Subject: Equatorial mounts for our observatory network

Good morning,

Our public science agency equips university and school observatories. We are preparing a tender for about 200 robotic German equatorial telescope mounts a year. This is a premium product: tracking quality and long service come before price, though price is still scored.

The mount carries 41 kg of instruments, centred 150 mm above their seat. Include enough counterweight for our usual 12 kg telescope; sites order the rest. Expect 10 N m of wind and leftover imbalance on either axis. It must slew at 6 degrees a second, follow a target 25 degrees past the meridian, and keep its periodic error within 10 arcseconds peak to peak before correction. If the power fails, the telescope must stay where it is. Observers balance each axis by hand without tools, and lock it for transport.

Sites lie between latitudes 10 and 60 degrees, and piers can be 3 degrees off north. Each pier has four M8 threads on a 192 mm square. Telescopes come on dovetail bars with 60 degree flanks, 75 mm or 3 inches wide, and accessories use 1/4-20 screws. Domes are tight: the counterweight side may reach 650 mm from the polar axis. Two people carry the mount in, so keep it under 45 kg with the supplied weight.

It works outdoors from -20 to 40 °C in heavy dew, covered when it rains. Each site has a 48 V, 80 W supply. We want USB, autoguider, 5 V and 12 V outlets at the telescope, with no loose cables across the axes. Our technicians must be able to take out a drive on site with hand tools, without losing the polar alignment.

We expect a precision engineering firm with machining, gear cutting, grinding, sheet metal, welding and assembly, and the usual outside foundries, moulders, spring makers, platers and electronics assemblers.

Kind regards,
Procurement, Observatory Programme

# The design

**What 41 kg does to the axes**

The instruments sit 385 mm from the crossing of the two axes, so they pull with 41 × 9.81 × 0.385 = 155 N m. No small motor should carry that, so the mount is balanced first. The drives then see the 10 N m of wind and imbalance, plus acceleration. Payload, weights and a telescope a metre long make about 17 kg m², and reaching 6 degrees a second in one second takes 17 × 0.105 = 1.8 N m. Twelve newton metres is the working load.

The worst case for the wedge is latitude 10 degrees, where the polar axis lies almost flat. About 98 kg then hangs 271 mm in front of the altitude pivot, which makes 261 N m.

**Balancing inside a tight dome**

The shaft is 38.1 mm stainless bar, 406 mm long, and its end knob reaches 585 mm from the crossing. Four 78 mm weights of about 9.8 kg, slid right out, give 9.8 × 9.81 × (0.536 + 0.458 + 0.380 + 0.302) = 161 N m, and the shaft adds 13 N m. Against 155 N m of instruments, that leaves 19 N m for the head's own imbalance, estimated at 12. A 300 mm shaft would hold only three weights and give about 100 N m. The 27 mm neck behind the shaft's thread sees about 103 N m, or 53 MPa. One weight balances an estimated 14 kg of telescope.

**A drive that holds without power**

A direct-drive motor would track smoothly, but it lets go when the power fails and would need a brake on each axis. A strain-wave reducer is compact, but its periodic error is commonly tens of arcseconds. A single-start worm holds by friction: its lead angle is 2.9 degrees, against a friction angle of about 7 degrees.

The error limit sets the wheel's size. If worm lead and run-out are held to 3 µm together, a 94.5 mm pitch radius turns that into 6.5 arcseconds. A wheel of half the size would give 13 and miss the target. The wheel has 270 teeth of module 0.7, and a 60:15 toothed belt drives the worm. At 4:1, the servo's own errors repeat with each turn of the worm and can be corrected with it.

The servo gives 0.185 N m continuously. Through 4 × 270, a worm efficiency of 0.28 and 0.96 for belt and bearings, that is just over 53 N m at the axis, with 90 N m at the current limit. Slewing needs 1,080 rpm of the available 4,000.

The wheel is 7075-T6, hobbed straight across, lapped with a worm and hard anodised. The worm is brass with ground journals. Teeth without a throat would touch a worm at points only; lapping widens the contact to a band about 3 mm long. It is slow bench work, and we accept that at 400 wheels a year.

**Tight mesh, free balance**

Worm, servo and belt ride on one milled block that swings between two cone pivots. A fixed worm would need backlash for temperature, and could not be freed by hand. Two 86 N springs act 29.5 mm behind the pivots, and the worm sits 64.5 mm in front, so it is pressed in with 79 N. The teeth part with 3.85 N for each newton metre, which keeps the mesh tight to about 20 N m.

A half turn of a lever works an eccentric. It presses the block's tail down 1.1 mm at 26.5 mm from the pivots, and the worm rises 2.7 mm. The teeth engage by 1.25 mm, so the axis swings free. The eccentric rests on a dead centre at both ends, where load cannot turn it back. Beside the lever, a small knob screws a rod into one of twelve holes in the wheel for transport.

**Bearings that stay tight at -20 °C**

Each axis runs on a 127 × 152.4 mm thin-section bearing beside the wheel and a 60 × 78 mm bearing 77 mm behind it. On the Dec axis the payload's moment about the main bearing is 402 × 0.215 = 86 N m, so the guide bearing carries about 1.1 kN. A 40 K drop shrinks the 127 mm aluminium journal by 0.06 mm more than its steel ring. The ring is therefore shrunk on with 0.08 mm. Outer rings slide in and are bonded. A peeled shim and a threaded brass ring set the preload.

**Aiming at the pole**

Clamps alone cannot hold the altitude. Two hand knobs at 2 N m press with about 1.25 kN each, and four friction faces at 0.2 resist 1.0 kN. At their 135 mm radius the load is about 1.9 kN. A turnbuckle jack carries it instead, and the clamps only steady the head. The jack's stainless screws are M10 right hand and M16 left hand, and one runs up inside the other, so it spans 130 to 260 mm between pins. Under full load it asks about 4.5 N m, and the grip has holes for a bar.

In azimuth, a disc turns on a 12 mm pin, and two opposed M8 screws push its tongue.

**Solid metal at 200 a year**

Housings, plates, boxes and tubes are 6061-T6, machined from plate, bar and thick-walled tube, and anodised. Castings would need patterns, and would still need every bearing seat and thread machined. Solid stock asks for round inside corners and pockets that open toward the cutter. Round pockets lighten the side plates, deck and instrument plate. RA and Dec share housing, wheel, worm, block, shaft and bearings, which doubles those batches. Servos, belts, pulleys, bearings, screws and connectors are bought.

**Cables through the axes**

The axis shafts have 50 mm bores. One harness runs from the electronics box into the polar tube, up the RA shaft, through the Dec tube and out under the instrument plate. It twists with the axes, which turn less than a full turn, so there are no slip rings. The 5 V and 12 V rails deliver 22 W at most. Slewing at 12 N m takes about 5 W of shaft power for each servo, well within 80 W.

**Building and servicing it**

Wheel, main bearing and shaft go into each housing as one unit, followed by shim, guide bearing and preload ring. The worm block is set up on the bench and slides into its drive box from behind. The RA unit is hung in the wedge, the Dec unit is bolted to it, and plate, shaft and weight come last. In service, the axis is first locked, since nothing else holds it with the worm out. Then the lock knob and switch plate come off, the servo is unplugged, the two pivots are backed out and the block slides out. The wedge is not touched. A worm should stay with the wheel it was lapped with.

**Check against the brief**

- **Payload and balance:** met by calculation, 41 kg with four weights and about 14 kg with one, where 12 kg is asked.
- **Wind and speed:** met, 53 N m against 12 and 6 degrees a second. Above 20 N m the worm can lift 0.04 mm and backlash appears. At the rated 53 N m, one cone pivot also has almost none of its 300 N preload left. At 90 N m it would lift off (90 / 0.0945 / 2 = 476 N), so the current limit must come down or the preload go up.
- **Latitude and azimuth:** met, 9 to 68 degrees for 10 to 60, and 3.5 degrees each way for 3, with the full payload on a pier head as wide as the base. Such a head reaches 116 mm from its centre, or 122 mm at a corner with the azimuth right out. At 10 degrees the innermost of four weights, 75.5 mm in radius and 263 mm out, passes (288 - 75.5) × cos 10° + (263 - 69) × sin 10° - 103 = 140 mm in front of the centre, and 136 mm as it swings aside. The polar tube and deck are made long for this, with the Dec axis 288 mm along from the pivot: at 258 mm the weight would pass at 110 mm and could strike the pier. At such latitudes, a pier head wider than 250 mm must be checked first.
- **Past the meridian:** 30 degrees, met above 15 degrees of latitude while the panel's outlets are empty. From 10 to 15, the instrument panel can meet the base's knobs at the ends of travel, so the software must stop the RA axis at 25 degrees past, a limit that isn't in the model yet. There the panel stays 205 × cos 25° - 162 × sin 25° = 117 mm from the meridian plane, and the base reaches 116 mm, but 122 mm at a corner with the azimuth right out. So 25 degrees isn't shown there, and plugs in the panel need room too, at any latitude. Their path must be worked out before release, and the panel moved inward if it strikes. Then to be tested with plugs in and the azimuth turned. A weight slid fully in clears the knobs by 8 mm at 10 degrees; with the polar tube and deck 30 mm shorter, it would meet the base at 13 degrees and less.
- **Periodic error:** to be tested. Worms are accepted below 3 µm, or 6.5 of the 10 arcseconds; the axial run-out of their bearings comes on top. Class P4 allows 3 µm of it, which could make 13 in all, so worms must be measured and passed while running in their own bearings.
- **Long service:** not shown. Wear of the brass worm and the wheel has to be worked out for the sites' yearly hours, which we must ask for.
- **Power failure, hand balancing, transport lock:** met. The worm locks itself and stays tight in mesh to 20 N m against 10; a lever frees each axis, and a rod locks it.
- **Reach:** met, 586 mm of 650 at the knob's rim.
- **Mass:** met at an estimated 40 kg against 45. Our own budget was 35.7 kg, and thick walls and a heavier counterweight cost the difference.
- **Pier, dovetail, accessories, outlets, cables across the axes and supply:** met, with M8 studs on a 192 mm square, a 60 degree channel for 75 and 76.2 mm bars, 1/4-20 holes, USB, autoguider, 5 V and 12 V outlets, the harness inside, and 22 W of rails plus 10 W of slewing against 80 W.
- **Drive removal:** met. On refitting, the cone pivots must be centred and set to 300 N again.
- **Cold and dew:** fits are worked out to -20 °C; running is to be tested. The electronics assembler is to varnish both boards, with their connectors masked; the program doesn't call for it yet. Otherwise there are only shielded axis bearings and narrow gaps, a sealed harness socket and drain holes, so the rain cover matters.
- **Price:** not costed; parts and machine hours must be priced before we bid.

design.py (build123d, millimetres) builds the pieces and their assembly, and ends with product, the parts list, where each made piece names the folder of its shop programs. Its other words: bodies: what moves as one, the first standing still; joins: how the copies of a body hold; joints: a tree, each at 0 in the pose drawn; stops: copies that meet at the end of a range; loops: pins that close a linkage; couples: gears, screws, belts and cables; followers: pushed along until they touch; springs: their two ends; cables: drawn only; order: each copy with the way it comes from, and how far; show: about six seconds of the product at work; stands: false if it is held, hung or bolted down; mounted: what a wall, door or bench holds; along: threaded on before the wire is fixed; yearly: how many are made in a year; spec: the ratings, loads, sizes and flows of such a product; drives: what moves each axis; tools: tool points with their payload; tolerances: datums, sizes and fits that matter, by piece. Part 1 of 4:

FILE: design.py
"""Robotic German equatorial telescope mount: a hand-set wedge and two like servo worm drives, milled and turned from solid."""
import math

from build123d import *


# ---- Axes and pose. The pole lies toward -y.
ALTITUDE, ALTITUDE_MIN, ALTITUDE_MAX = 35.5, 9, 68
AZIMUTH_SWING = 3.5
RA_ANGLE, RA_SWING = 101.5, 120  # from counterweight down
DEC_ANGLE, DEC_SWING = 48.5, 170  # from the pole
PIVOT = (103, 130)  # y, z of the altitude axis
POLAR_RISE, CROSSING = 69, 288  # polar axis above the pivot; Dec axis along it, far enough out for the weights to pass the pier at 10 degrees
RA_FRONT, DEC_FRONT = 53, 204  # from the crossing to the front of each wheel cover

PITCH = {2: 0.4, 3: 0.5, 4: 0.7, 5: 0.8, 6: 1, 8: 1.25, 10: 1.5, 12: 1.75}
CLEAR = {2: 2.4, 3: 3.4, 4: 4.5, 5: 5.5, 6: 6.6, 8: 9, 10: 10.5}
HEAD = {2: 3.8, 3: 5.5, 4: 7, 5: 8.5, 6: 10, 8: 13, 10: 16}
KEY = {2: 1.5, 3: 2.5, 4: 3, 5: 4, 6: 5, 8: 6, 10: 8}
HEAD_ROOM = {3: 6.1, 4: 7.6, 5: 9, 6: 10.6, 8: 13.6}
FLAT_HEAD, SUNK = 2.24, 0.1  # ISO 10642 head over thread size; its top under the face
LEAD_IN, PRESS, SLIP, REGISTER_PLAY = 0.5, 0.02, 0.02, 0.1  # the last three across the diameter

# ---- Base and azimuth
BASE_WIDTH, BASE_T, BASE_CORNER = 232, 13, 13
TAB_HALF, BASE_REAR, RELIEF_T = 41, 152, 9  # the azimuth block's tab and the pockets underneath
PIER_SQUARE, PIER_STUD = 192, 40
DISC_D, DISC_T = 220, 9
DISC_TOP = BASE_T + DISC_T
CENTRE_PIN, HOLD_DOWN_R = 12, 94
AZ_SCREW, AZ_STUD = (138, 32), 50  # y, z of the push screws; their length
AZ_EAR_IN, AZ_EAR_OUT, AZ_EAR_W, AZ_EAR_TOP = 22, 38, 22, 41
TONGUE_W, TONGUE_FRONT, TONGUE_REAR, TONGUE_TOP = 24, -12, 146, 48
LEVEL_AT, LEVEL_D, LEVEL_H = (-60, 104.5), 15, 8
STAR_R, STAR_T, STAR_HUB_D, STAR_H = 20.5, 9, 18, 14
STAR_ARMS, AZ_KNOB_ARMS = (4, 26, 13.5), (5, 11, 11.5)  # count, radius of the scoops between them, radius of the waist

# ---- Wedge
SIDE_IN, SIDE_STEP, SIDE_OUT = 61, 72, 80
SIDE_RIM_R, SLOT_R, STEP_R, SLOT_W = 149, 135, 114, 8.4
POCKET_D, POCKET_PITCH, SIDE_POCKET_DEPTH, DECK_POCKET_DEPTH = 16, 19, 14, 16
SLEEVE_D, SLEEVE_FLANGE_D, SLEEVE_FLANGE_T = 16, 28, 4
DECK_W, DECK_T, DECK_REAR, END_T = 121.6, 22, -28, 16
HARNESS_D, HARNESS_AT = 26, 26  # the harness enters deck and polar tube here; its plugs pass the hole
HARNESS = {"RA motor": (-4, -4, 5), "RA sensor": (-6.5, 2, 2.5), "Dec motor": (4, -4, 5), "Dec sensor": (6.5, 2, 2.5), "panel": (0, 4, 5)}  # each lead's place and diameter
SOCKET_PLACES = {"RA motor": -6, "RA sensor": -11, "Dec motor": 6, "Dec sensor": 11, "panel": 0}  # along the harness plug
CLAMP_WASHER_T = 1.6

# ---- Altitude jack: a turnbuckle whose screws telescope, its inside
JACK_FOOT, JACK_PIN = (-75, 28.5), 6  # y, z of the lower pin
FOOT_Y, FOOT_W, FOOT_L, FOOT_T, FOOT_EAR_R, FOOT_EAR_T, EYE_W = -71, 60, 46, 3, 6.5, 5, 8
EYE_END_R, JACK_HEAD_CHAMFER = 5.5, 3  # as the jack leans, its eye clears the foot and its head the polar tube
JACK_D, JACK_BORE, JACK_SLEEVE_AT, JACK_SLEEVE_L, JACK_HEAD_END, JACK_SCREW_END = 25, 21.5, 11, 43, 17, 99
BARREL_D, BARREL_BORE, BARREL_AT, BARREL_L, JACK_NUT_L, JACK_NUT_LIP = 21, 16.5, 49, 94.5, 13, 3
GRIP_D, GRIP_AT, GRIP_L, GRIP_ROOT, JACK_PITCH = 44, 37, 17, 19.5, 1.5
TOMMY_D, TOMMY_DEPTH, TOMMY_ANGLES = 6.1, 8, (0, 120, 240)  # the greased jack asks 4.5 N m under the full load: 40 N on a 6 x 100 bar in these holes

# ---- Electronics box and control board, inside
EBOX_W, EBOX_FRONT, EBOX_REAR, EBOX_TOP, EBOX_WALL = 120, -18, 98, 95, 3
EBOX_FOOT_L, EBOX_FOOT_T = 14, 4
BOARD_SIZE, BOARD_Y, BOARD_Z, BOARD_T, BOARD_CLIP, BOARD_NOTCH = 100, 44.5, 58, 1.6, 6, (30, 9)
BOARD_HOLES = [(x, y) for x in (-44, 44) for y in (-41, 41)]
PORTS = {"usb": (32, 2.4, 12, 8), "aux": (0, 3, 8, 8), "paddle": (-16, 6.8, 15, 15), "power": (-32.5, 4, 10.5, 10)}  # x, height over the board, width, height
INLET_PEG_D, INLET_PEG_BACK = 3, 4.65  # the 48 V inlet is a keyed, latching Micro-Fit 3.0 socket, so that the supply's plug fits neither barrel outlet
PEG_D, PEG_HALF, PEG_BACK = 2.3, 6, 6.05  # the pegs of a modular jack
STATUS_X, STATUS_H, TOGGLE_AT, DRAIN_D = (21, 15.5, 10), 2, (21, 75), 2.5
SOCKET_Y, SOCKET_BODY, SOCKET_FLANGE, SOCKET_PITCH = 35, (41.3, 10.7, 10), (60, 17, 2.5), 47.04  # the harness plugs into a sealed 44-way D-sub socket in the lid: shell size B of IEC 60807
PLUG_NOSE, PLUG_HOOD = (39, 8.5, 6), (41, 15, 16)
HEADERS = {"RA motor": (-42, -17.5), "Dec motor": (42, -20.5), "RA sensor": (-11, -36), "Dec sensor": (11, -36), "lamps": (0, -36), "panel": (43, 14), "switch": (-43, 22)}  # on the board

# ---- Axis unit, the same for RA and Dec: z along the axis from the cover's front, y toward the worm
HOUSING_R, HOUSING_BACK, COVER_T, COVER_HOLE = 102, -47, 3, 162
BOX_HALF, BOX_TOP, BOX_STEP, SKIRT_HALF, SKIRT_FOOT, BOX_BACK, SWITCH_T = 77.5, 135, 76, 58, 40, -136, 3
BOX_WALL, BOX_IN_HALF, SHELF = 3.5, 69, 83
CAVITY_R, FLOOR, BOSS_R, INNER_FLOOR_R = 96.6, -37, 82, 54
MAIN_BORE, MAIN_D, MAIN_W, MAIN_FRONT = 127, 152.4, 12.7, -28  # thin-section bearing 5 x 6 x 0.5 inch
GUIDE_BORE, GUIDE_D, GUIDE_W, GUIDE_FRONT = 60, 78, 10, -106  # bearing 6812
# At -20 C the aluminium journals lose 0.061 and 0.029 against the steel rings, so the inner rings are shrunk on by more than that. The outer rings slide in and are bonded.
# What the cold takes from the inner fit it adds to the outer: the main bearing's squeeze stays at 0.07 to 0.10 from -20 to 40 C, which its internal clearance takes up.
MAIN_TIGHT, GUIDE_TIGHT, SHIM_D, SHIM_T = 0.08, 0.04, 66, 1  # the shim is peeled to give both bearings 0.02 of preload
DOWEL_D, DOWEL_L, DOWEL_DEPTH, DOWEL_PLAY = 4, 12, 7, 0.03  # dowels locate the drive box on its housing, and clock the hub on its wheel
TUBE_D, TUBE_BORE, TUBE_NECK, TUBE_SPIGOT, TUBE_SCREW_R = 101.6, 80, 72, 80, 45
POLAR_D, POLAR_BORE, POLAR_SCREW_R = 114, 94, 51.5
TUBE_WALL, NOSE_RECESS, POLAR_RECESS, DEC_RECESS = 4.5, (-100, -68), (-243, -140), (-313, -280)  # the wall is thinned where no screw enters
LEAD_SEAT_RIM, LEAD_SEAT_DEPTH, LEADS = 1.6, 2.5, {"motor": (0, -2, 5), "sensor": (0, 2.9, 2.5)}  # the lead slot's bush
LEAD_SLOT, LEAD_SLOT_Z = (24, 12), -129  # the motor's and the sensor's lead leave the tube here; the servo's plug passes it
SHELF_WAY, SHELF_WAY_L, SENSOR_WAY = -39, 24, -55  # where they pass the shelf and leave the box
MODULE, TEETH, PRESSURE, BACKLASH = 0.7, 270, 20, 0.05
WHEEL_Z, WHEEL_W, WEB_FRONT, WHEEL_RECESS = -20, 12, -21, 110
WORM_Z, WORM_D, WORM_THREAD_L, WORM_CHAMFER, WORM_NECK, WORM_JOURNAL, WORM_STUB = -22, 14, 28, 1.6, 11, 8, 6
WORM_SINK = 0.15  # the springs sink the worm into the lapped wheel; its tips and roots are cut so much lower, and only the flanks bear
WHEEL_R, WORM_LEAD = MODULE * TEETH / 2, math.pi * MODULE
WORM_Y, WORM_HELIX = WHEEL_R + WORM_D / 2, math.degrees(math.atan(MODULE / WORM_D))
WHEEL_FRONT, WHEEL_BACK = WHEEL_Z + WHEEL_W / 2, WHEEL_Z - WHEEL_W / 2
SHAFT_D, SHAFT_BORE, SHAFT_FLANGE_D, SHAFT_FLANGE_T, RING_D, RING_T = 63, 50, 84, 5, 68, 8
NECK_D, HUB_BOLT_R, HUB_BOLT_SEAT, RA_HUB_D, RA_HUB_TOP, DEC_HUB_D, DEC_HUB_TOP = 160, 72, -4.5, 170, 9, 124, 22
VANE_R, VANE_T, VANE_H, VANE_SUNK, SENSOR_ANGLE, SENSOR_BASE = 91, 1, 6.5, 2, 122, 4
STOP_R, STOP_PIN, STOP_PIN_L, STOP_W, STOP_L, STOP_TOP = 47, 8, 12, 7, 13, -29  # pins in the wheel meet a lug in the housing
LOCK_AT, LOCK_KNOB_D, LOCK_KNOB_T = (46.5, 73), 17, 8
LOCK_TIP, LOCK_TIP_L, LOCK_PLAY, LOCK_PAD, LOCK_TRAVEL, LOCK_THREAD_L, LOCK_HOLES = 6.5, 9.5, 0.2, -32, 6, 18, 12
LOCK_STEM, LOCK_STEM_L, LOCK_SCREW_Z = 6, 6, -3.5  # in the knob

# ---- Worm block, servo and mode switch
BLOCK_HALF, CHEEK_T, BLOCK_LOW, BLOCK_HIGH, BLOCK_ROOF, BLOCK_FRONT, BLOCK_BACK, WHEEL_RELIEF = 46, 8, 86, 126, 113, -7, -94, 88.5
BLOCK_PIVOT, PIVOT_THREAD, CONE_D, CONE_TIP, CONE_ANGLE = (115, -86.5), 12, 6, 2.5, 60  # at y, z; cone pivots in bronze cups leave the block no play
CUP_D, CUP_L, CUP_FLANGE_D, CUP_FLANGE_T, CUP_SEAT_DEPTH = 9, 5, 11, 1, 6
EAR_HALF, EAR_LOW, EAR_HIGH, EAR_FRONT = 67, 100, 122, -80.5  # the ears reach out to the pivots; the left one runs on as a wall behind the servo
WINDOW_BACK, WINDOW_FRONT, BOSS_BACK, BOSS_END, PLUG_ROOM = -83.3, -32, -36.3, -52, -35  # the servo's window, the left bearing's boss, room for the servo's plug
TAIL_HALF, TAIL_BACK, CAM_STOP_Z, PLUNGER_X, PLUNGER_Z = 26, -124, -117, 17, -116
# Each spring gives 8.6 N/mm x 10 = 86 N on a 29.5 arm, and the pair 79 N at the worm on its 64.5 arm. The teeth part with 3.85 N for each N m, so the mesh stays tight to 20 N m.
SPRING_D, SPRING_WIRE, SPRING_COILS, SPRING_FITTED, SPRING_FREE = 9.8, 1.5, 9, 21, 31
PLUNGER_THREAD, PIN_D, PIN_L, PIN_HEAD_D, PIN_HEAD_T, PIN_SPARE = 12, 6, 6, 10.1, 3, 0.5  # out of the box, a pin moves so much further and its head seats
# Two opposed 708A bearings (C0 1.45 kN): the 952 N of thrust at the peak torque, with 150 N of preload, counts as 450 N of static load.
WORM_BEARING_D, WORM_BEARING_W, WORM_BEARING_AT, WORM_PLUG_THREAD, WORM_PLUG_L, WORM_PLUG_NOSE = 22, 7, 37, 24, 5.5, 2.5
MOTOR_AT, MOTOR_SIZE, MOTOR_L, MOTOR_HOLES, MOTOR_PILOT, MOTOR_SHAFT = (106, -58.3), 42, 95, 31, 22, 5  # NEMA 17 face
END_BELL_L, SERVO_SOCKET_AT, SERVO_PLUG, SERVO_PLUG_IN = 22, (-11.8, -84), (18.9, 8.3, 23), 7  # the end bell holds the encoder, and a socket for a 12-way Micro-Fit 3.0 plug
BIG_TEETH, SMALL_TEETH, BELT_PITCH, BELT_W, BELT_X = 60, 15, 2, 9, 58  # GT2 belt, 154 long; at 4:1 the servo's errors repeat with each turn of the worm
PULLEY_W, PULLEY_HUB_L, PULLEY_ROOM, PULLEY_POCKET = BELT_W + 1, 5, (44, 66, 80.5, 114), 1.5  # housing and cover are relieved for the large pulley
BELT_TAKE_UP, SERVO_WASHER_T = 0.75, 0.5  # the servo shifts so far each way to tension the belt
SWITCH_Y, CAM_D, CAM_THROW, CAM_L, CAM_SHAFT, CAM_FLATS, SWITCH_BOSS, SWITCH_BOSS_D = 100, 14, 1, 13, 10, 7, 10, 32
CAM_FLOOR_GAP, CAM_STOP_GAP, CAM_POCKET_HALF, CAM_POCKET_L = 0.9, 0.02, 9, 13  # the first gap leaves the block room to sink and to tilt; the cam stop sets the second
SWITCH_SWING, LEVER_GAP, SWITCH_PIN_R, RAIL_HALF, RAIL_W = 180, 0.6, 13, 64, 12  # the cam stands on a dead centre in run and in balance; a rail and a post on the switch plate carry the cam's load to the box
WAVE_BORE, WAVE_D, WAVE_FITTED, WAVE_RECESS = 10.5, 18, 1.4, 0.8  # spring washer DIN 137 A10: 0.8 thick, 2 high when free
LEVER_D, LEVER_T, LEVER_H, LEVER_W, LEVER_REACH = 44, 4, 12, 11.5, 30
PLUG_D, PLUG_HOLE, PLUG_Z, PLUG_TAB = 26, 22, -115, (31, 4)

# ---- Dec tube, counterweight
CAP_AT, CAP_T, CAP_BOSS_D, CAP_BOSS_L = 131, 22.5, 77, 15.5  # from the crossing
ACCESS_L, ACCESS_W, ACCESS_END_R, ACCESS_SEAT, THROUGH_D = 54, 36, 7, 46, 30
BAR_D, BAR_L, BAR_THREAD, BAR_THREAD_L = 38.1, 406, 30, 34  # M30 x 2
SAFETY_D, SAFETY_T = 57, 10
WEIGHT_D, WEIGHT_T, WEIGHT_BORE, WEIGHT_AT, WEIGHT_EDGE, WEIGHT_TURN = 151, 78, 38.4, 364, 4, 11
RECESS_D, RECESS_FLOOR, CROSS_R, CROSS_W, CROSS_T, CROSS_TOP, CROSS_STUD = 53, 50, 25, 9, 12, 71, 35
PLUNGER_D, PLUNGER_HEAD_D, PLUNGER_STEM_L, PLUNGER_SPARE = 7, 8.35, 5.5, 0.6  # off the shaft, the plunger moves so much further and its head seats

# ---- Instrument plate: x along the telescope from the Dec axis
PLATE_L, PLATE_W, PLATE_T, PLATE_FRONT = 406, 159, 18, 265
DOVETAIL_W, DOVETAIL_FLOOR, DOVETAIL_ANGLE = 75.6, 9, 60  # takes a Losmandy D bar, 75 wide
JAW_RAIL, FLARE, FLARE_L = 40.2, 3, 6  # the rail on the jaws' side stands back, so that a 3 inch bar enters too; both mouths are flared
MID_PITCH, RAIL_PITCH, RAIL_Y = 17.6, 22.75, 56.5
JAW_X, JAW_L, JAW_FLOOR, JAW_BACK, JAW_OPEN, JAW_SCREW_Y, JAW_RECESS = (248, 66, -70.5), 20, 6, 67, 5, 46.5, 4.2
JAW_SHUT, JAW_SLOT_W, JAW_SHOULDER = 73.5, 5.1, 5  # the jaws close 1.5 past the bar's width
JAW_SPRING_D, JAW_SPRING_WIRE, JAW_SPRING_COILS, JAW_SPRING_FITTED, JAW_SPRING_FREE = 4.8, 0.7, 13, 14.5, 20.7  # opens a jaw of 0.5 N with 15 to 3 N
CLAMP_Z, CLAMP_KNOB_D, CLAMP_KNOB_L, CLAMP_STUD = 12, 28, 14, 30
PANEL_L, PANEL_H, PANEL_WALL = 37, 21, 2.5
HUB_BOARD, HUB_BOARD_Z, HUB_BOARD_HOLES, HUB_HEADER = (28, 126), -16.5, [(7, -57), (7, 57)], (9, 0)
PANEL_PORTS = {"usb1": (-43, 3.6, 16, 9), "usb2": (-24, 3.6, 16, 9), "guider": (-3, 6.8, 15, 14), "5v": (22, 6.5, 10.5, 12.5), "12v": (40, 6.5, 10.5, 12.5)}


def sin(a):
    return math.sin(math.radians(a))


def cos(a):
    return math.cos(math.radians(a))


def circle_of(r, angles):
    return [(r * cos(a), r * sin(a)) for a in angles]


def about_pivot(r, altitude):
    return (PIVOT[0] - r * cos(altitude), PIVOT[1] + r * sin(altitude))


def on(face, level, spots):
    """Places on the face that looks toward +X, -Y and so on; a spot gives the other two coordinates."""
    k = "XYZ".index(face[1])
    way = [int(face[0] + "1") * (i == k) for i in range(3)]
    return [Location(Plane(origin=(*s[:k], level, *s[k:]), z_dir=way)) for s in spots]


# ---- Hole patterns
CENTRE, SIX = [(0, 0)], range(0, 360, 60)
PLATE_REAR = PLATE_FRONT - PLATE_L
SWITCH_BACK = BOX_BACK - SWITCH_T
DECK_FRONT = CROSSING - RA_FRONT + HOUSING_BACK
POLAR_END = DECK_REAR - (CROSSING - RA_FRONT)
DEC_END = -DEC_FRONT - CAP_AT
SHAFT_END = GUIDE_FRONT - GUIDE_W - RING_T
BAR_AT = CAP_AT + CAP_T + CAP_BOSS_L
LOCK_R, LOCK_ANGLE = math.hypot(*LOCK_AT), math.degrees(math.atan2(LOCK_AT[1], LOCK_AT[0]))
LOCK_STEP = 360 / LOCK_HOLES  # counted from the parked position: weight down, telescope on the pole
PIER_HOLES = [(x * PIER_SQUARE / 2, y * PIER_SQUARE / 2) for x, y in ((1, -1), (-1, -1), (1, 1), (-1, 1))]
HOLD_DOWNS = circle_of(HOLD_DOWN_R, (0, 180))
AZ_BLOCK_HOLES = [(s * (AZ_EAR_IN + AZ_EAR_OUT) / 2, AZ_SCREW[0]) for s in (1, -1)]
SIDE_HOLES = {s: [(s * (SIDE_IN + SIDE_OUT) / 2, y) for y in (-52, 2, 56)] for s in (1, -1)}
TONGUE_HOLES, EBOX_HOLES = [(0, 25), (0, 90)], [(x, EBOX_REAR + EBOX_FOOT_L / 2) for x in (-6, 6)]
FOOT_HOLES = [(x, FOOT_Y + y) for x in (-24, 24) for y in (-17, 17)]
LID_HOLES = [(s * (EBOX_W / 2 - 4), y) for s in (-1, 1) for y in (EBOX_FRONT + 4, EBOX_REAR - 4)]
POST_HOLES = [(x, BOARD_Y + y) for x, y in BOARD_HOLES]
LAMP_HOLES, DRAIN_HOLES = [(-28, -8), (28, -8)], [(-45, 60), (45, 60)]
SOCKET_HOLES = [(-SOCKET_PITCH / 2, SOCKET_Y), (SOCKET_PITCH / 2, SOCKET_Y)]
DECK_FRONT_HOLES, DECK_REAR_HOLES = [(-53, -3), (53, -3)], [(x, 0) for x in (-48, -16, 16, 48)]
HOUSING_DECK_HOLES = [(x, y - POLAR_RISE) for x, y in DECK_FRONT_HOLES]
REAR_PANEL_HOLES = circle_of(35, range(45, 360, 90))
TUBE_HOLES, POLAR_HOLES, FLANGE_HOLES = circle_of(TUBE_SCREW_R, SIX), circle_of(POLAR_SCREW_R, SIX), circle_of(36, range(30, 360, 60))
HUB_HOLES, HUB_DOWEL = circle_of(HUB_BOLT_R, (60, 120, 240, 300)), [(0, HUB_BOLT_R)]
SADDLE_HOLES = [(x, 0) for x in (-66, -28, 28, 66)]
RA_STOPS, DEC_STOPS = circle_of(STOP_R, (130, 230)), circle_of(STOP_R, (180,))  # they meet the lug 0.8 degrees past the range
BOX_HOLES, BOX_DOWELS = [(x, y) for x in (-72, 72) for y in (81, 129.5)], [(-73.6, 95), (73.6, 95)]
COVER_HOLES = circle_of(99, (195, 270, 345)) + [(-73.7, 105), (73.7, 105)]
SENSOR_EARS = [(VANE_R - 5.5, -6.5), (VANE_R - 5.5, 6.5)]
SENSOR_HOLES = [(r * cos(SENSOR_ANGLE) - t * sin(SENSOR_ANGLE), r * sin(SENSOR_ANGLE) + t * cos(SENSOR_ANGLE)) for r, t in SENSOR_EARS]
MOTOR_SQUARE = [(a * MOTOR_HOLES / 2, b * MOTOR_HOLES / 2) for a in (-1, 1) for b in (-1, 1)]
MOTOR_SCREWS = [(MOTOR_AT[0] + a, MOTOR_AT[1] + b) for a, b in MOTOR_SQUARE if a > 0 or b < 0]  # the belt runs over the fourth corner
PLUNGER_HOLES = [(-PLUNGER_X, PLUNGER_Z), (PLUNGER_X, PLUNGER_Z)]
ACCESS_HOLES = [(0, -DEC_FRONT - ACCESS_L / 2), (0, -DEC_FRONT + ACCESS_L / 2)]
PLATE_HOLES = [(x, y) for x in (-47, 47) for y in (-23, 23)]
PANEL_X = PLATE_REAR + PANEL_L / 2
PANEL_HOLES = [(PANEL_X, -72), (PANEL_X, 72)]
HUB_BOARD_X = PLATE_REAR + PANEL_WALL + 0.5 + HUB_BOARD[0] / 2
HUB_POSTS = [(HUB_BOARD_X + x, y) for x, y in HUB_BOARD_HOLES]
DOWN, UP = (Align.CENTER, Align.CENTER, Align.MAX), (Align.CENTER, Align.CENTER, Align.MIN)


# ---- Features that many pieces share
def outline(*corners):
    """A face from corners (x, y, fillet, radius of the arc that leads to the next corner)."""
    corners = [(*c, 0, 0)[:4] for c in corners]
    with BuildSketch(mode=Mode.PRIVATE) as shape:
        with BuildLine():
            for a, b in zip(corners, corners[1:] + corners[:1]):
                RadiusArc(a[:2], b[:2], a[3]) if a[3] else Line(a[:2], b[:2])
        make_face()
        for x, y, r, _ in corners:
            if r:
                fillet(shape.vertices().sort_by_distance((x, y, 0))[0], r)
    return shape.sketch


def prism(shape, axis, start, end, mode=Mode.ADD):
    """A sketch, drawn in the other two coordinates, drawn out along an axis."""
    plane = {"X": Plane.YZ.offset(start), "Y": Plane.XZ.offset(-start), "Z": Plane.XY.offset(start)}[axis]
    extrude(plane * shape, amount=end - start, dir=[axis == a for a in "XYZ"], mode=mode)


def rounded(x0, x1, y0, y1, r=0):
    return outline((x0, y0, r), (x1, y0, r), (x1, y1, r), (x0, y1, r))


def centred(width, height, r=0):
    return rounded(-width / 2, width / 2, -height / 2, height / 2, r)


def section(profile):
    """A face from corners (radius, z, chamfer); a negative chamfer is a radius."""
    corners = []
    for before, (r, z, *edge), after in zip(profile[-1:] + profile, profile, profile[1:] + profile[:1]):
        if edge and edge[0] > 0:
            corners += [(r + (p[0] - r) * edge[0] / math.dist(p[:2], (r, z)), z + (p[1] - z) * edge[0] / math.dist(p[:2], (r, z))) for p in (before, after)]
        else:
            corners.append((r, z, -edge[0] if edge else 0))
    return outline(*corners)


def turned(profile):
    revolve(Plane.XZ * section(profile), Axis.Z)


def bore(places, d, depth):
    with Locations(*places):
        Cylinder(d / 2, depth, align=DOWN, mode=Mode.SUBTRACT)


def lead_in(places, d, size=LEAD_IN):
    with Locations(*places):
        Cone(d / 2, d / 2 + size, size, align=DOWN, mode=Mode.SUBTRACT)


def tap(places, m, depth, drilled=None):
    """A blind thread; the tap drill goes three pitches deeper."""
    bore(places, m - PITCH[m], drilled or depth + 3 * PITCH[m])
    bore(places, m, depth)


def counterbore(places, m, depth, through):
    bore(places, CLEAR[m], through)
    bore(places, HEAD_ROOM[m], depth)


def countersink(places, m, through):
    bore(places, CLEAR[m], through)
    lead_in(places, CLEAR[m], (FLAT_HEAD * m - CLEAR[m]) / 2 + SUNK)


def arc_slot(centre, r, first, last, width):
    with BuildSketch(mode=Mode.PRIVATE) as slot:
        SlotArc(Edge.make_circle(r, Plane(origin=(*centre, 0)), first, last), width)
    return slot.sketch


def honeycomb(x0, y0, columns, rows):
    return [(x0 + POCKET_PITCH * (i + j % 2 / 2), y0 + POCKET_PITCH * sin(60) * j) for j in range(rows) for i in range(columns)]


def fluted(d, count, flute_r, depth):
    with BuildSketch(mode=Mode.PRIVATE) as grip:
        Circle(d / 2)
        with PolarLocations(d / 2 - depth + flute_r, count):
            Circle(flute_r, mode=Mode.SUBTRACT)
        fillet(grip.vertices(), 1)
    return grip.sketch


# ---- Base and wedge
def make_base_plate():
    h = BASE_WIDTH / 2
    half = [(h, -h, BASE_CORNER), (h, h, BASE_CORNER), (TAB_HALF, h, 9), (TAB_HALF, BASE_REAR, 8)]
    with BuildPart() as plate:
        prism(outline(*half, *[(-x, y, r) for x, y, r in half[::-1]]), "Z", 0, BASE_T)
        chamfer(plate.edges().group_by(Axis.Z)[-1], 0.8)
        for x, y in ((1, 1), (1, -1), (-1, 1), (-1, -1)):
            prism(Pos(48 * x, 50 * y) * rounded(-37, 37, -40, 40, 14), "Z", 0, RELIEF_T, Mode.SUBTRACT)
        bore(on("+Z", BASE_T, PIER_HOLES), CLEAR[8], BASE_T)
        bore(on("+Z", BASE_T, HOLD_DOWNS), 8, BASE_T)
        bore(on("+Z", BASE_T, CENTRE), CENTRE_PIN - 0.02, BASE_T)
        lead_in(on("+Z", BASE_T, CENTRE), CENTRE_PIN - 0.02)
        bore(on("+Z", BASE_T, [LEVEL_AT]), LEVEL_D + 0.1, LEVEL_H)
        counterbore(on("-Z", 0, AZ_BLOCK_HOLES), 5, 5.5, BASE_T)
    return plate.part


def make_azimuth_disc():
    with BuildPart() as disc:
        with Locations((0, 0, BASE_T)):
            Cylinder(DISC_D / 2, DISC_T, align=UP)
        chamfer(disc.edges().group_by(Axis.Z)[-1], 1.5)
        for side in (0, 180):  # the slots' ends stop the azimuth
            prism(arc_slot((0, 0), HOLD_DOWN_R, side - AZIMUTH_SWING, side + AZIMUTH_SWING, SLOT_W), "Z", BASE_T, DISC_TOP, Mode.SUBTRACT)
        prism(rounded(-FOOT_W / 2 - 0.1, FOOT_W / 2 + 0.1, FOOT_Y - FOOT_L / 2 - 0.1, FOOT_Y + FOOT_L / 2 + 0.1, 6.1), "Z", DISC_TOP - FOOT_T, DISC_TOP, Mode.SUBTRACT)
        for side in (1, -1):
            prism(Pos(35 * side, 20) * rounded(-22, 22, -60, 60, 10), "Z", BASE_T, DISC_TOP - 3, Mode.SUBTRACT)  # lightens it
        bore(on("+Z", DISC_TOP, FOOT_HOLES), 4, DISC_T)
        bore(on("+Z", DISC_TOP, CENTRE), CENTRE_PIN + 0.05, DISC_T)
        lead_in(on("-Z", BASE_T, CENTRE), CENTRE_PIN + 0.05)
        countersink(on("-Z", BASE_T, SIDE_HOLES[1] + SIDE_HOLES[-1] + TONGUE_HOLES), 6, DISC_T)
    return disc.part


def make_azimuth_block():
    with BuildPart() as block:
        prism(rounded(-AZ_EAR_OUT, AZ_EAR_OUT, AZ_SCREW[0] - AZ_EAR_W / 2, AZ_SCREW[0] + AZ_EAR_W / 2, 6), "Z", BASE_T, AZ_EAR_TOP)
        prism(rounded(-AZ_EAR_IN, AZ_EAR_IN, 0, BASE_REAR), "Z", DISC_TOP - 1.5, AZ_EAR_TOP, Mode.SUBTRACT)
        bore(on("+X", AZ_EAR_OUT, [AZ_SCREW]), 8, 2 * AZ_EAR_OUT)
        tap(on("-Z", BASE_T, AZ_BLOCK_HOLES), 5, 10)
    return block.part


def make_azimuth_tongue():
    """The push screws bear on its tail, and it carries the electronics box."""
    with BuildPart() as tongue:
        prism(rounded(-TONGUE_W / 2, TONGUE_W / 2, TONGUE_FRONT, TONGUE_REAR, 3), "Z", DISC_TOP, TONGUE_TOP)
        prism(rounded(-TONGUE_W, TONGUE_W, EBOX_REAR + EBOX_FOOT_L, BASE_REAR), "Z", AZ_EAR_TOP - 1, TONGUE_TOP, Mode.SUBTRACT)
        tap(on("-Z", DISC_TOP, TONGUE_HOLES), 6, 13)
        tap(on("+Z", TONGUE_TOP, EBOX_HOLES), 4, 9)
    return tongue.part


def star_knob(arms, scoop, waist):
    with BuildPart() as knob:
        prism(fluted(2 * STAR_R, arms, scoop, STAR_R - waist), "Z", STAR_H - STAR_T, STAR_H)
        chamfer(knob.edges().group_by(Axis.Z)[-1], 0.6)
        Cylinder(STAR_HUB_D / 2, STAR_H - STAR_T, align=UP)
        bore(on("+Z", STAR_H, CENTRE), 8, STAR_H)
    return knob.part


def make_star_knob():
    return star_knob(*STAR_ARMS)


def make_azimuth_knob():
    return star_knob(*AZ_KNOB_ARMS)


def side_plate(side):
    rim = outline((-72, DISC_TOP), (*about_pivot(SIDE_RIM_R, -6), 20, SIDE_RIM_R), (*about_pivot(SIDE_RIM_R, 73.3), 14), (127, 114, 16), (88, 114, 3.2),
                  (112, 102, 8), (117, 90, 10), (109, 66, 8), (87, 64, 8.5), (73, DISC_TOP))
    step = outline((-70, 98), (*about_pivot(STEP_R, -1), 15, STEP_R), (*about_pivot(STEP_R, 69), 12), (120, 175), (120, 300), (-70, 300))
    thick = (rim - step).faces().sort_by(SortBy.AREA)[-1]
    pockets = [s for s in honeycomb(-68, DISC_TOP + 29, 10, 11) if thick.is_inside(s) and thick.outer_wire().distance_to(s) > 10.5 and math.dist(s, PIVOT) > 26]
    inner, outer = ("-X", "+X")[::side]
    with BuildPart() as plate:
        prism(rim, "X", side * SIDE_IN, side * SIDE_OUT)
        prism(step, "X", side * SIDE_STEP, side * SIDE_OUT, Mode.SUBTRACT)
        prism(arc_slot(PIVOT, SLOT_R, 180 - ALTITUDE_MAX, 180 - ALTITUDE_MIN, SLOT_W), "X", side * SIDE_IN, side * SIDE_OUT, Mode.SUBTRACT)
        bore(on(outer, side * SIDE_OUT, [PIVOT]), SLEEVE_D, SIDE_OUT - SIDE_IN)
        lead_in(on(outer, side * SIDE_OUT, [PIVOT]), SLEEVE_D)
        bore(on(inner, side * SIDE_IN, pockets), POCKET_D, SIDE_POCKET_DEPTH)
        tap(on("-Z", DISC_TOP, SIDE_HOLES[side]), 6, 13)
    return plate.part


def make_right_side_plate():
    return side_plate(1)


def make_left_side_plate():
    return side_plate(-1)


SLEEVE_L = SIDE_OUT - DECK_W / 2 + 0.1
PIVOT_SLEEVE = [(CLEAR[10] / 2, 0), (SLEEVE_D / 2 - 0.025, 0, LEAD_IN), (SLEEVE_D / 2 - 0.025, SLEEVE_L), (SLEEVE_FLANGE_D / 2, SLEEVE_L),
                (SLEEVE_FLANGE_D / 2, SLEEVE_L + SLEEVE_FLANGE_T, 0.8), (CLEAR[10] / 2, SLEEVE_L + SLEEVE_FLANGE_T)]


def make_pivot_sleeve():
    with BuildPart() as sleeve:
        turned(PIVOT_SLEEVE)
    return sleeve.part


# ---- Altitude jack: z along it, from each screw's pin
def make_jack_foot():
    y, z = JACK_FOOT
    with BuildPart() as foot:
        prism(rounded(-FOOT_W / 2, FOOT_W / 2, FOOT_Y - FOOT_L / 2, FOOT_Y + FOOT_L / 2, 6), "Z", DISC_TOP - FOOT_T, DISC_TOP)
        ear = outline((y - FOOT_EAR_R, DISC_TOP), (y + FOOT_EAR_R, DISC_TOP), (y + FOOT_EAR_R, z + FOOT_EAR_R - 1, 3), (y - FOOT_EAR_R, z + FOOT_EAR_R - 1, 3))
        for side in (1, -1):
            prism(ear, "X", side * (EYE_W / 2 + 0.1), side * (EYE_W / 2 + FOOT_EAR_T))
        bore(on("+X", FOOT_W / 2, [JACK_FOOT]), JACK_PIN - 0.02, FOOT_W)
        countersink(on("+Z", DISC_TOP, FOOT_HOLES), 4, FOOT_T)
    return foot.part


JACK_SEAT = JACK_BORE / 2 + 0.025  # the sleeves are pressed on
JACK_LOWER = [(0, -6), (6, -6, -EYE_END_R), (6, 7.5), (JACK_D / 2, 7.5, 3), (JACK_D / 2, JACK_SLEEVE_AT), (JACK_SEAT, JACK_SLEEVE_AT), (JACK_SEAT, JACK_HEAD_END, LEAD_IN),
              (4, JACK_HEAD_END), (4, JACK_HEAD_END + 3), (5, JACK_HEAD_END + 4), (5, JACK_SCREW_END, 1), (0, JACK_SCREW_END)]
JACK_UPPER = [(0, -7), (JACK_D / 2, -7, JACK_HEAD_CHAMFER), (JACK_D / 2, JACK_SLEEVE_AT), (JACK_SEAT, JACK_SLEEVE_AT), (JACK_SEAT, JACK_HEAD_END, LEAD_IN),
              (7, JACK_HEAD_END), (7, JACK_HEAD_END + 3), (8, JACK_HEAD_END + 4), (8, JACK_SCREW_END, 1), (5.25, JACK_SCREW_END), (5.25, 27), (0, 27)]
JACK_SLEEVE = [(JACK_BORE / 2, 0, LEAD_IN), (JACK_D / 2, 0), (JACK_D / 2, JACK_SLEEVE_L, LEAD_IN), (JACK_BORE / 2, JACK_SLEEVE_L)]
JACK_BARREL = [(BARREL_BORE / 2, JACK_NUT_LIP, LEAD_IN), (BARREL_D / 2, JACK_NUT_LIP), (BARREL_D / 2, GRIP_AT), (GRIP_D / 2, GRIP_AT), (GRIP_D / 2, GRIP_AT + GRIP_L),
               (BARREL_D / 2, GRIP_AT + GRIP_L), (BARREL_D / 2, BARREL_L, LEAD_IN), (8, BARREL_L), (8, BARREL_L - 20), (BARREL_BORE / 2, BARREL_L - 20)]
JACK_NUT = [(5, 0), (BARREL_D / 2, 0, LEAD_IN), (BARREL_D / 2, JACK_NUT_LIP), (BARREL_BORE / 2 + 0.025, JACK_NUT_LIP), (BARREL_BORE / 2 + 0.025, JACK_NUT_L, LEAD_IN), (5, JACK_NUT_L)]


def make_jack_lower_screw():
    """M10, right hand."""
    with BuildPart() as screw:
        turned(JACK_LOWER)
        for side in (1, -1):
            prism(rounded(-8, 8, -8, 7.5), "X", side * EYE_W / 2, side * 8, Mode.SUBTRACT)
        bore(on("+X", EYE_W / 2, CENTRE), JACK_PIN + 0.05, EYE_W)
    return screw.part


def make_jack_upper_screw():
    """M16 x 1.5, left hand; the lower screw runs up into its bore."""
    with BuildPart() as screw:
        turned(JACK_UPPER)
        bore(on("+X", JACK_D / 2, CENTRE), JACK_PIN + 0.05, JACK_D)
    return screw.part


def make_jack_sleeve():
    with BuildPart() as sleeve:
        turned(JACK_SLEEVE)
    return sleeve.part


def make_jack_barrel():
    with BuildPart() as barrel:
        turned(JACK_BARREL)
        with Locations((0, 0, GRIP_AT)), PolarLocations(GRIP_ROOT + 8, 6):
            Cylinder(8, GRIP_L, align=UP, mode=Mode.SUBTRACT)
        bore([Rot(0, 0, a) * on("+X", GRIP_D / 2, [(0, GRIP_AT + GRIP_L / 2)])[0] for a in TOMMY_ANGLES], TOMMY_D, GRIP_D / 2 - GRIP_ROOT + TOMMY_DEPTH)
    return barrel.part


def make_jack_nut():
    with BuildPart() as nut:
        turned(JACK_NUT)
    return nut.part


# ---- Electronics box
def ebox_outline():
    return rounded(-EBOX_W / 2, EBOX_W / 2, EBOX_FRONT, EBOX_REAR, 3)


def port(at, height, w, h):
    return rounded(at - w / 2, at + w / 2, height - h / 2, height + h / 2, 1.6)


def make_electronics_box():
    """Held by its foot alone: with the harness unplugged, the altitude under 27 degrees and the azimuth screws backed off, it slides out to the rear."""
    x, y0, y1, floor = EBOX_W / 2 - EBOX_WALL, EBOX_FRONT + EBOX_WALL, EBOX_REAR - EBOX_WALL, TONGUE_TOP + EBOX_WALL
    half = [(x - 5, y0, 5.2), (x - 5, y0 + 8, 2), (x, y0 + 14, 5.2), (x, y1 - 14, 5.2), (x - 5, y1 - 8, 2), (x - 5, y1, 5.2)]
    foot = [(x - 5, y1, 0), (x - 5, EBOX_REAR, 0), (TONGUE_W / 2, EBOX_REAR, 5.2), (TONGUE_W / 2, EBOX_REAR + EBOX_FOOT_L, 3)]
    with BuildPart() as box:
        prism(ebox_outline(), "Z", TONGUE_TOP, EBOX_TOP)
        prism(outline(*foot, *[(-a, b, r) for a, b, r in foot[::-1]]), "Z", TONGUE_TOP, TONGUE_TOP + EBOX_FOOT_T)
        prism(outline(*half, *[(-a, b, r) for a, b, r in half[::-1]]), "Z", BOARD_Z, EBOX_TOP, Mode.SUBTRACT)
        prism(outline((-x + 17, y0, 5.2), (x - 17, y0, 5.2), (x - 17, y0 + 25, 3), (x, y0 + 25, 5.2), (x, y1 - 16, 5.2), (x - 17, y1 - 16, 3), (x - 17, y1, 5.2),
                      (-x + 17, y1, 5.2), (-x + 17, y1 - 16, 3), (-x, y1 - 16, 5.2), (-x, y0 + 25, 5.2), (-x + 17, y0 + 25, 3)), "Z", floor, BOARD_Z, Mode.SUBTRACT)
        bore(on("+Z", BOARD_Z, POST_HOLES), 3, BOARD_Z - TONGUE_TOP)
        tap(on("+Z", EBOX_TOP, LID_HOLES), 3, 8)
        bore(on("+Z", TONGUE_TOP + EBOX_FOOT_T, EBOX_HOLES), CLEAR[4], EBOX_FOOT_T)
        bore(on("+Z", floor, LAMP_HOLES), 5.1, EBOX_WALL)
        bore(on("+Z", floor, DRAIN_HOLES), DRAIN_D, EBOX_WALL)
        for at, height, w, h in PORTS.values():
            prism(port(at, BOARD_Z + BOARD_T + height, w, h), "Y", y1, EBOX_REAR, Mode.SUBTRACT)
        bore(on("+Y", EBOX_REAR, [(at, BOARD_Z + BOARD_T + STATUS_H) for at in STATUS_X]), 3, EBOX_WALL)
        bore(on("+Y", EBOX_REAR, [TOGGLE_AT]), 6.2, EBOX_WALL)
    return box.part


def make_electronics_lid():
    top = EBOX_TOP + EBOX_WALL
    with BuildPart() as lid:
        prism(ebox_outline(), "Z", EBOX_TOP, top)
        countersink(on("+Z", top, LID_HOLES), 3, EBOX_WALL)
        prism(Pos(0, SOCKET_Y) * centred(SOCKET_BODY[0] + 0.5, SOCKET_BODY[1] + 0.5, 3.2), "Z", EBOX_TOP, top, Mode.SUBTRACT)
        bore(on("+Z", top, SOCKET_HOLES), 3, EBOX_WALL)
    return lid.part


def control_board_corners():
    h, c, (w, d) = BOARD_SIZE / 2, BOARD_CLIP, BOARD_NOTCH
    half = [(w / 2, d - h), (w / 2 + d / 2, -h), (h - c, -h), (h, c - h), (h, h - c), (h - c, h)]
    return half + [(-x, y) for x, y in half[::-1]]


def make_control_board():
    with BuildPart() as board:
        prism(outline(*control_board_corners()), "Z", 0, BOARD_T)
        bore(on("+Z", BOARD_T, BOARD_HOLES), 3.2, BOARD_T)
        bore(on("+Z", BOARD_T, [(PORTS["paddle"][0] + s * PEG_HALF, BOARD_SIZE / 2 - PEG_BACK) for s in (1, -1)]), PEG_D, BOARD_T)
        bore(on("+Z", BOARD_T, [(PORTS["power"][0], BOARD_SIZE / 2 - INLET_PEG_BACK)]), INLET_PEG_D, BOARD_T)
    return board.part


# ---- Polar body: z along the polar axis from the altitude pivot
def make_polar_deck():
    window = rounded(-JACK_D / 2 - 0.2, JACK_D / 2 + 0.2, SLOT_R - 27, SLOT_R + 17, 3.2)
    pockets = [(x, z) for x, z in honeycomb(-47.5, 18, 6, 7) if abs(x) < 50 and math.dist((x, z), (0, HARNESS_AT)) > (HARNESS_D + POCKET_D) / 2 + 2 and (abs(x) > 24 or z < SLOT_R - 37)]
    with BuildPart() as deck:
        prism(rounded(-DECK_W / 2, DECK_W / 2, DECK_REAR, DECK_FRONT), "Y", -DECK_T / 2, DECK_T / 2)
        prism(window, "Y", -DECK_T / 2, DECK_T / 2, Mode.SUBTRACT)
        bore(on("-Y", -DECK_T / 2, pockets), POCKET_D, DECK_POCKET_DEPTH)
        bore(on("-Y", -DECK_T / 2, [(0, HARNESS_AT)]), HARNESS_D, DECK_T)
        bore(on("+X", DECK_W / 2, [(0, SLOT_R)]), JACK_PIN + 0.05, DECK_W)
        for face, side in (("+X", 1), ("-X", -1)):
            tap(on(face, side * DECK_W / 2, CENTRE), 10, 20)
            tap(on(face, side * DECK_W / 2, [(0, SLOT_R)]), 8, 16)
        tap(on("+Z", DECK_FRONT, DECK_FRONT_HOLES), 8, 12)
        tap(on("-Z", DECK_REAR, DECK_REAR_HOLES), 6, 13)
    return deck.part


def make_polar_end_plate():
    back, axis = DECK_REAR - END_T, [(0, POLAR_RISE)]
    with BuildPart() as plate:
        prism(outline((-DECK_W / 2, -DECK_T / 2, 2), (DECK_W / 2, -DECK_T / 2, 2), (POLAR_D / 2, POLAR_RISE, 0, -POLAR_D / 2), (0, POLAR_RISE + POLAR_D / 2, 0, -POLAR_D / 2),
                      (-POLAR_D / 2, POLAR_RISE)), "Z", back, DECK_REAR)
        with Locations((0, POLAR_RISE, DECK_REAR)):
            Cylinder((POLAR_BORE - REGISTER_PLAY) / 2, 3, align=UP)
        chamfer(plate.edges().group_by(Axis.Z)[-1], LEAD_IN)
        bore(on("-Z", back, axis), 60, END_T + 3)
        counterbore(on("-Z", back, [(x, y + POLAR_RISE) for x, y in POLAR_HOLES]), 5, 9, END_T)
        counterbore(on("-Z", back, DECK_REAR_HOLES), 6, 7, END_T)
        tap(on("-Z", back, [(x, y + POLAR_RISE) for x, y in REAR_PANEL_HOLES]), 3, 8)
    return plate.part


def make_rear_panel():
    """Closes the polar tube; its plug comes out for the user's own cables."""
    with BuildPart() as panel:
        Cylinder(41, BOX_WALL, align=UP)
        bore(on("+Z", BOX_WALL, CENTRE), PLUG_HOLE, BOX_WALL)
        countersink(on("+Z", BOX_WALL, REAR_PANEL_HOLES), 3, BOX_WALL)
    return panel.part


# ---- Axis unit
MAIN_SEAT, GUIDE_SEAT = MAIN_D + SLIP, GUIDE_D + SLIP


def tube_profile(d, inside, end, far_recess):
    """From the guide bearing's seat through the neck to the spigot, and round the outside back into the bore. The spigot is tight in the housing, and keeps both bearings in line."""
    seat, spigot, step = GUIDE_SEAT / 2, (TUBE_SPIGOT + PRESS) / 2, GUIDE_FRONT - GUIDE_W - 1
    recess = lambda r, z0, z1: [(r, z0), (d / 2 - TUBE_WALL, z0), (d / 2 - TUBE_WALL, z1), (r, z1)]
    return [(TUBE_BORE / 2, step), (seat, step + 1), (seat, GUIDE_FRONT), (TUBE_NECK / 2, GUIDE_FRONT), *recess(TUBE_NECK / 2, *NOSE_RECESS), (TUBE_NECK / 2, HOUSING_BACK + 4),
            (spigot, HOUSING_BACK + 4, LEAD_IN), (spigot, HOUSING_BACK), (d / 2, HOUSING_BACK, 0.3), (d / 2, end, 0.3), (inside / 2, end, LEAD_IN), *recess(inside / 2, *far_recess),
            *[(inside / 2, step)] * (inside > TUBE_BORE)]


POLAR_TUBE, DEC_TUBE = tube_profile(POLAR_D, POLAR_BORE, POLAR_END, POLAR_RECESS), tube_profile(TUBE_D, TUBE_BORE, DEC_END, DEC_RECESS)


def lead_slot_outline(rim=0):
    return centred(LEAD_SLOT[0] + 2 * rim, LEAD_SLOT[1] + 2 * rim, 3.2 + rim)


def lead_slot(tube_d):
    prism(Pos(0, LEAD_SLOT_Z) * lead_slot_outline(), "Y", TUBE_NECK / 2, tube_d / 2, Mode.SUBTRACT)
    prism(Pos(0, LEAD_SLOT_Z) * lead_slot_outline(LEAD_SEAT_RIM), "Y", tube_d / 2 - LEAD_SEAT_DEPTH, tube_d / 2, Mode.SUBTRACT)


def make_polar_tube():
    with BuildPart() as tube:
        turned(POLAR_TUBE)
        tap(on("+Z", HOUSING_BACK, TUBE_HOLES), 5, 14)
        tap(on("-Z", POLAR_END, POLAR_HOLES), 5, 12)
        lead_slot(POLAR_D)
        bore(on("-Y", -POLAR_D / 2, [(0, POLAR_END - DECK_REAR + HARNESS_AT)]), HARNESS_D, 20)
    return tube.part


def access_outline(play=0):
    """Across, and along the tube from the crossing."""
    lean = math.degrees(math.asin((ACCESS_W / 2 - ACCESS_END_R) / (ACCESS_L / 2)))
    big, small = ACCESS_W / 2 + play, ACCESS_END_R + play
    quarter = [(big * cos(lean), big * sin(lean)), (small * cos(lean), ACCESS_L / 2 + small * sin(lean))]
    (a, b), (c, d) = quarter
    return outline((a, -b, 0, -big), (a, b), (c, d, 0, -small), (-c, d), (-a, b, 0, -big), (-a, -b), (-c, -d, 0, -small), (c, -d))


def make_dec_tube():
    with BuildPart() as tube:
        turned(DEC_TUBE)
        tap(on("+Z", HOUSING_BACK, TUBE_HOLES), 5, 14)
        tap(on("-Z", DEC_END, TUBE_HOLES), 5, 15)
        prism(Pos(0, -DEC_FRONT) * access_outline(0.2), "Y", ACCESS_SEAT, TUBE_D, Mode.SUBTRACT)
        bore(on("+Y", TUBE_D / 2, [(0, -DEC_FRONT)]), THROUGH_D, TUBE_D)
        lead_slot(TUBE_D)
        bore(on("+Y", ACCESS_SEAT, ACCESS_HOLES), 3, 10)
        bore(on("-Y", -TUBE_D / 2, [(0, x - DEC_FRONT) for x, _ in SADDLE_HOLES]), 8, 15)
    return tube.part


ACCESS_FACE = TUBE_D / 2 - 0.2  # where its screws' countersinks begin


def make_access_cover():
    with BuildPart() as cover:
        prism(access_outline(), "Y", ACCESS_SEAT, TUBE_D / 2 + 1)
        Cylinder(TUBE_D / 2, 2 * ACCESS_L, mode=Mode.INTERSECT)
        countersink(on("+Y", ACCESS_FACE, [(x, z + DEC_FRONT) for x, z in ACCESS_HOLES]), 3, 6)
        lead_in(on("+Y", ACCESS_FACE + 1, [(x, z + DEC_FRONT) for x, z in ACCESS_HOLES]), 3 * FLAT_HEAD + 2 * SUNK, 1)
    return cover.part

def housing_outline():
    meet = math.sqrt(HOUSING_R**2 - BOX_HALF**2)
    return outline((BOX_HALF, meet, 8.5), (BOX_HALF, BOX_TOP, 4), (-BOX_HALF, BOX_TOP, 4), (-BOX_HALF, meet, 8.5, -HOUSING_R), (0, -HOUSING_R, 0, -HOUSING_R))


def make_wheel_housing():
    front, seat = -COVER_T, MAIN_FRONT - MAIN_W
    window = rounded(-BOX_IN_HALF - 1, BOX_IN_HALF + 1, SHELF + 1, BOX_TOP - BOX_WALL, 12)
    with BuildSketch() as channel:  # it ends on both sides of a pad, which bears the lock rod close under the wheel
        Circle(CAVITY_R)
        Circle(BOSS_R, mode=Mode.SUBTRACT)
        add(outline(*CENTRE, *circle_of(HOUSING_R, (LOCK_ANGLE - 5, LOCK_ANGLE + 5))), mode=Mode.SUBTRACT)
        fillet(channel.vertices().sort_by_distance((*LOCK_AT, 0))[:4], 6.5)
    with BuildPart() as housing:
        prism(housing_outline(), "Z", HOUSING_BACK, front)
        bore(on("+Z", front, CENTRE), 2 * CAVITY_R, front - LOCK_PAD)
        prism(channel.sketch, "Z", FLOOR, LOCK_PAD, Mode.SUBTRACT)
        prism(window + rounded(*PULLEY_ROOM, 6.2), "Z", HOUSING_BACK, front, Mode.SUBTRACT)
        prism(rounded(SENSOR_WAY - 8, SENSOR_WAY + 24, 62, 104, 7), "Z", FLOOR, front, Mode.SUBTRACT)  # the home sensor slides out here, with the wheel in place
        with Locations((0, 0, FLOOR)):
            Cylinder(BOSS_R, MAIN_FRONT - FLOOR, align=UP)
        bore(on("+Z", MAIN_FRONT, CENTRE), MAIN_SEAT, MAIN_W)
        lead_in(on("+Z", MAIN_FRONT, CENTRE), MAIN_SEAT)
        bore(on("+Z", seat, CENTRE), MAIN_D - 9, 1.3)  # the shoulder touches the outer ring only
        with Locations((0, 0, seat - 1.3)):
            Cylinder(INNER_FLOOR_R, FLOOR - seat + 1.3, align=UP)
        prism(Pos(0, -STOP_R) * rounded(-STOP_W / 2, STOP_W / 2, -STOP_L / 2, STOP_L / 2, 1), "Z", FLOOR, STOP_TOP)
        bore(on("+Z", FLOOR, CENTRE), TUBE_SPIGOT, FLOOR - HOUSING_BACK)
        lead_in(on("-Z", HOUSING_BACK, CENTRE), TUBE_SPIGOT)
        counterbore(on("+Z", FLOOR, TUBE_HOLES), 5, 5.2, FLOOR - HOUSING_BACK)
        counterbore(on("+Z", FLOOR, HOUSING_DECK_HOLES), 8, 4, FLOOR - HOUSING_BACK)
        counterbore(on("+Z", front, BOX_HOLES), 4, front - HOUSING_BACK - 7, front - HOUSING_BACK)
        bore(on("-Z", HOUSING_BACK, BOX_DOWELS), DOWEL_D - PRESS, DOWEL_DEPTH)
        bore(on("+Z", LOCK_PAD, [LOCK_AT]), 8, LOCK_PAD - HOUSING_BACK)
        counterbore(on("-Z", HOUSING_BACK, SENSOR_HOLES), 3, 3.5, FLOOR - HOUSING_BACK)
        tap(on("+Z", front, COVER_HOLES), 2, 6)
    return housing.part


def make_wheel_cover():
    with BuildPart() as cover:
        prism(housing_outline(), "Z", -COVER_T, 0)
        bore(on("+Z", 0, CENTRE), COVER_HOLE, COVER_T)
        prism(rounded(*PULLEY_ROOM, 6.2), "Z", -COVER_T, PULLEY_POCKET - COVER_T, Mode.SUBTRACT)
        countersink(on("+Z", 0, COVER_HOLES), 2, COVER_T)
    return cover.part


JOURNAL_END = MAIN_FRONT - MAIN_W + 0.2
WHEEL_BORE, WHEEL_JOURNAL, GUIDE_JOURNAL = SHAFT_D + SLIP, MAIN_BORE + MAIN_TIGHT, GUIDE_BORE + GUIDE_TIGHT
WHEEL_BLANK = [(WHEEL_BORE / 2, MAIN_FRONT), (WHEEL_RECESS / 2 + 1, MAIN_FRONT), (WHEEL_RECESS / 2 + 1, JOURNAL_END), (WHEEL_JOURNAL / 2, JOURNAL_END, 0.8), (WHEEL_JOURNAL / 2, MAIN_FRONT),
               (MAIN_BORE / 2 + 3.5, MAIN_FRONT), (MAIN_BORE / 2 + 3.5, WHEEL_BACK), (WHEEL_R + MODULE, WHEEL_BACK), (WHEEL_R + MODULE, WHEEL_FRONT),
               (WHEEL_RECESS / 2, WHEEL_FRONT, LEAD_IN), (WHEEL_RECESS / 2, WEB_FRONT), (WHEEL_BORE / 2, WEB_FRONT, LEAD_IN)]
VANE_FROM = SENSOR_ANGLE + 90  # its edge crosses the sensor at the home position


def tooth_lean(z):
    """The teeth lean with the worm's thread: degrees from their place in the wheel's middle."""
    return math.degrees((z - WHEEL_Z) * math.tan(math.radians(WORM_HELIX)) / WHEEL_R)


def wheel_teeth(z):
    """The toothed rim's outline at z."""
    slope, lean = math.tan(math.radians(PRESSURE)), tooth_lean(z)
    half = [(WHEEL_R + h, math.degrees(((WORM_LEAD / 2 - BACKLASH) / 2 - h * slope) / WHEEL_R)) for h in (-1.25 * MODULE, MODULE)]
    tooth = [(r, -a) for r, a in half] + half[::-1]
    return Wire.make_polygon([(*circle_of(r, [k * 360 / TEETH + a + lean])[0], z) for k in range(TEETH) for r, a in tooth])


def make_worm_wheel():
    """Lapped 0.05 deep with a worm, so that two teeth bear along lines 3 long: 220 MPa at the rated torque and 285 at the peak, where 7075-T6 takes 800 and the brass worm 500.
    One tooth alone bears the peak with 330 MPa at its root, of 500."""
    split = WHEEL_R - 1.5  # the hobber feeds only across the face, so the teeth have no throat
    with BuildPart() as body:
        turned([(min(r, split), *rest) for r, *rest in WHEEL_BLANK])
        bore(on("+Z", WHEEL_FRONT, HUB_HOLES), 6, WHEEL_W)
        bore(on("+Z", WHEEL_FRONT, HUB_DOWEL), DOWEL_D - PRESS, WHEEL_W)
        bore(on("+Z", WEB_FRONT, FLANGE_HOLES), 5, WEB_FRONT - MAIN_FRONT)
        bore(on("-Z", MAIN_FRONT, RA_STOPS + DEC_STOPS), STOP_PIN - PRESS, WEB_FRONT - MAIN_FRONT)
        bore(on("-Z", WHEEL_BACK, circle_of(LOCK_R, [LOCK_ANGLE + k * LOCK_STEP for k in range(LOCK_HOLES)])), LOCK_TIP + LOCK_PLAY, 6)
        prism(arc_slot((0, 0), VANE_R + VANE_T / 2, VANE_FROM - 360, VANE_FROM - 180, VANE_T + 0.15), "Z", WHEEL_BACK, WHEEL_BACK + VANE_SUNK, Mode.SUBTRACT)
    with BuildPart() as wheel:
        add(Solid.make_loft([wheel_teeth(WHEEL_BACK), wheel_teeth(WHEEL_FRONT)], ruled=True))
        bore(on("+Z", WHEEL_FRONT, CENTRE), 2 * split - 1, WHEEL_W)
        add(body.part)
    return wheel.part


def make_home_vane():
    """Half a turn, so that the sensor tells on which side of home the axis stands."""
    with BuildPart() as vane:
        revolve(Plane.XZ * rounded(VANE_R, VANE_R + VANE_T, 0, VANE_H), Axis.Z, 180)
    return vane.part


RING_AT = GUIDE_FRONT - GUIDE_W
AXIS_SHAFT = [(SHAFT_BORE / 2, SHAFT_END, -1.5), (GUIDE_BORE / 2, SHAFT_END, 1), (GUIDE_BORE / 2, RING_AT), (GUIDE_BORE / 2 - 1, RING_AT), (GUIDE_BORE / 2 - 1, RING_AT + 2),
              (GUIDE_JOURNAL / 2, RING_AT + 2), (GUIDE_JOURNAL / 2, GUIDE_FRONT + SHIM_T), (SHAFT_D / 2, GUIDE_FRONT + SHIM_T, 0.3), (SHAFT_D / 2, WEB_FRONT),
              (SHAFT_FLANGE_D / 2, WEB_FRONT), (SHAFT_FLANGE_D / 2, WEB_FRONT + SHAFT_FLANGE_T, LEAD_IN),
              (SHAFT_BORE / 2, WEB_FRONT + SHAFT_FLANGE_T, -1.5)]
PRELOAD_RING = [(GUIDE_BORE / 2, 0), (RING_D / 2 + 3, 0, LEAD_IN), (RING_D / 2 + 3, RING_T - 1), (RING_D / 2 - 1, RING_T - 1), (RING_D / 2 - 1, RING_T), (GUIDE_BORE / 2, RING_T)]


def make_axis_shaft():
    """Hollow for the harness. The preload ring (M60 x 1) draws the guide bearing home against the shim on its shoulder."""
    with BuildPart() as shaft:
        turned(AXIS_SHAFT)
        bore(on("+Z", WEB_FRONT + SHAFT_FLANGE_T, FLANGE_HOLES), CLEAR[5], SHAFT_FLANGE_T)
    return shaft.part
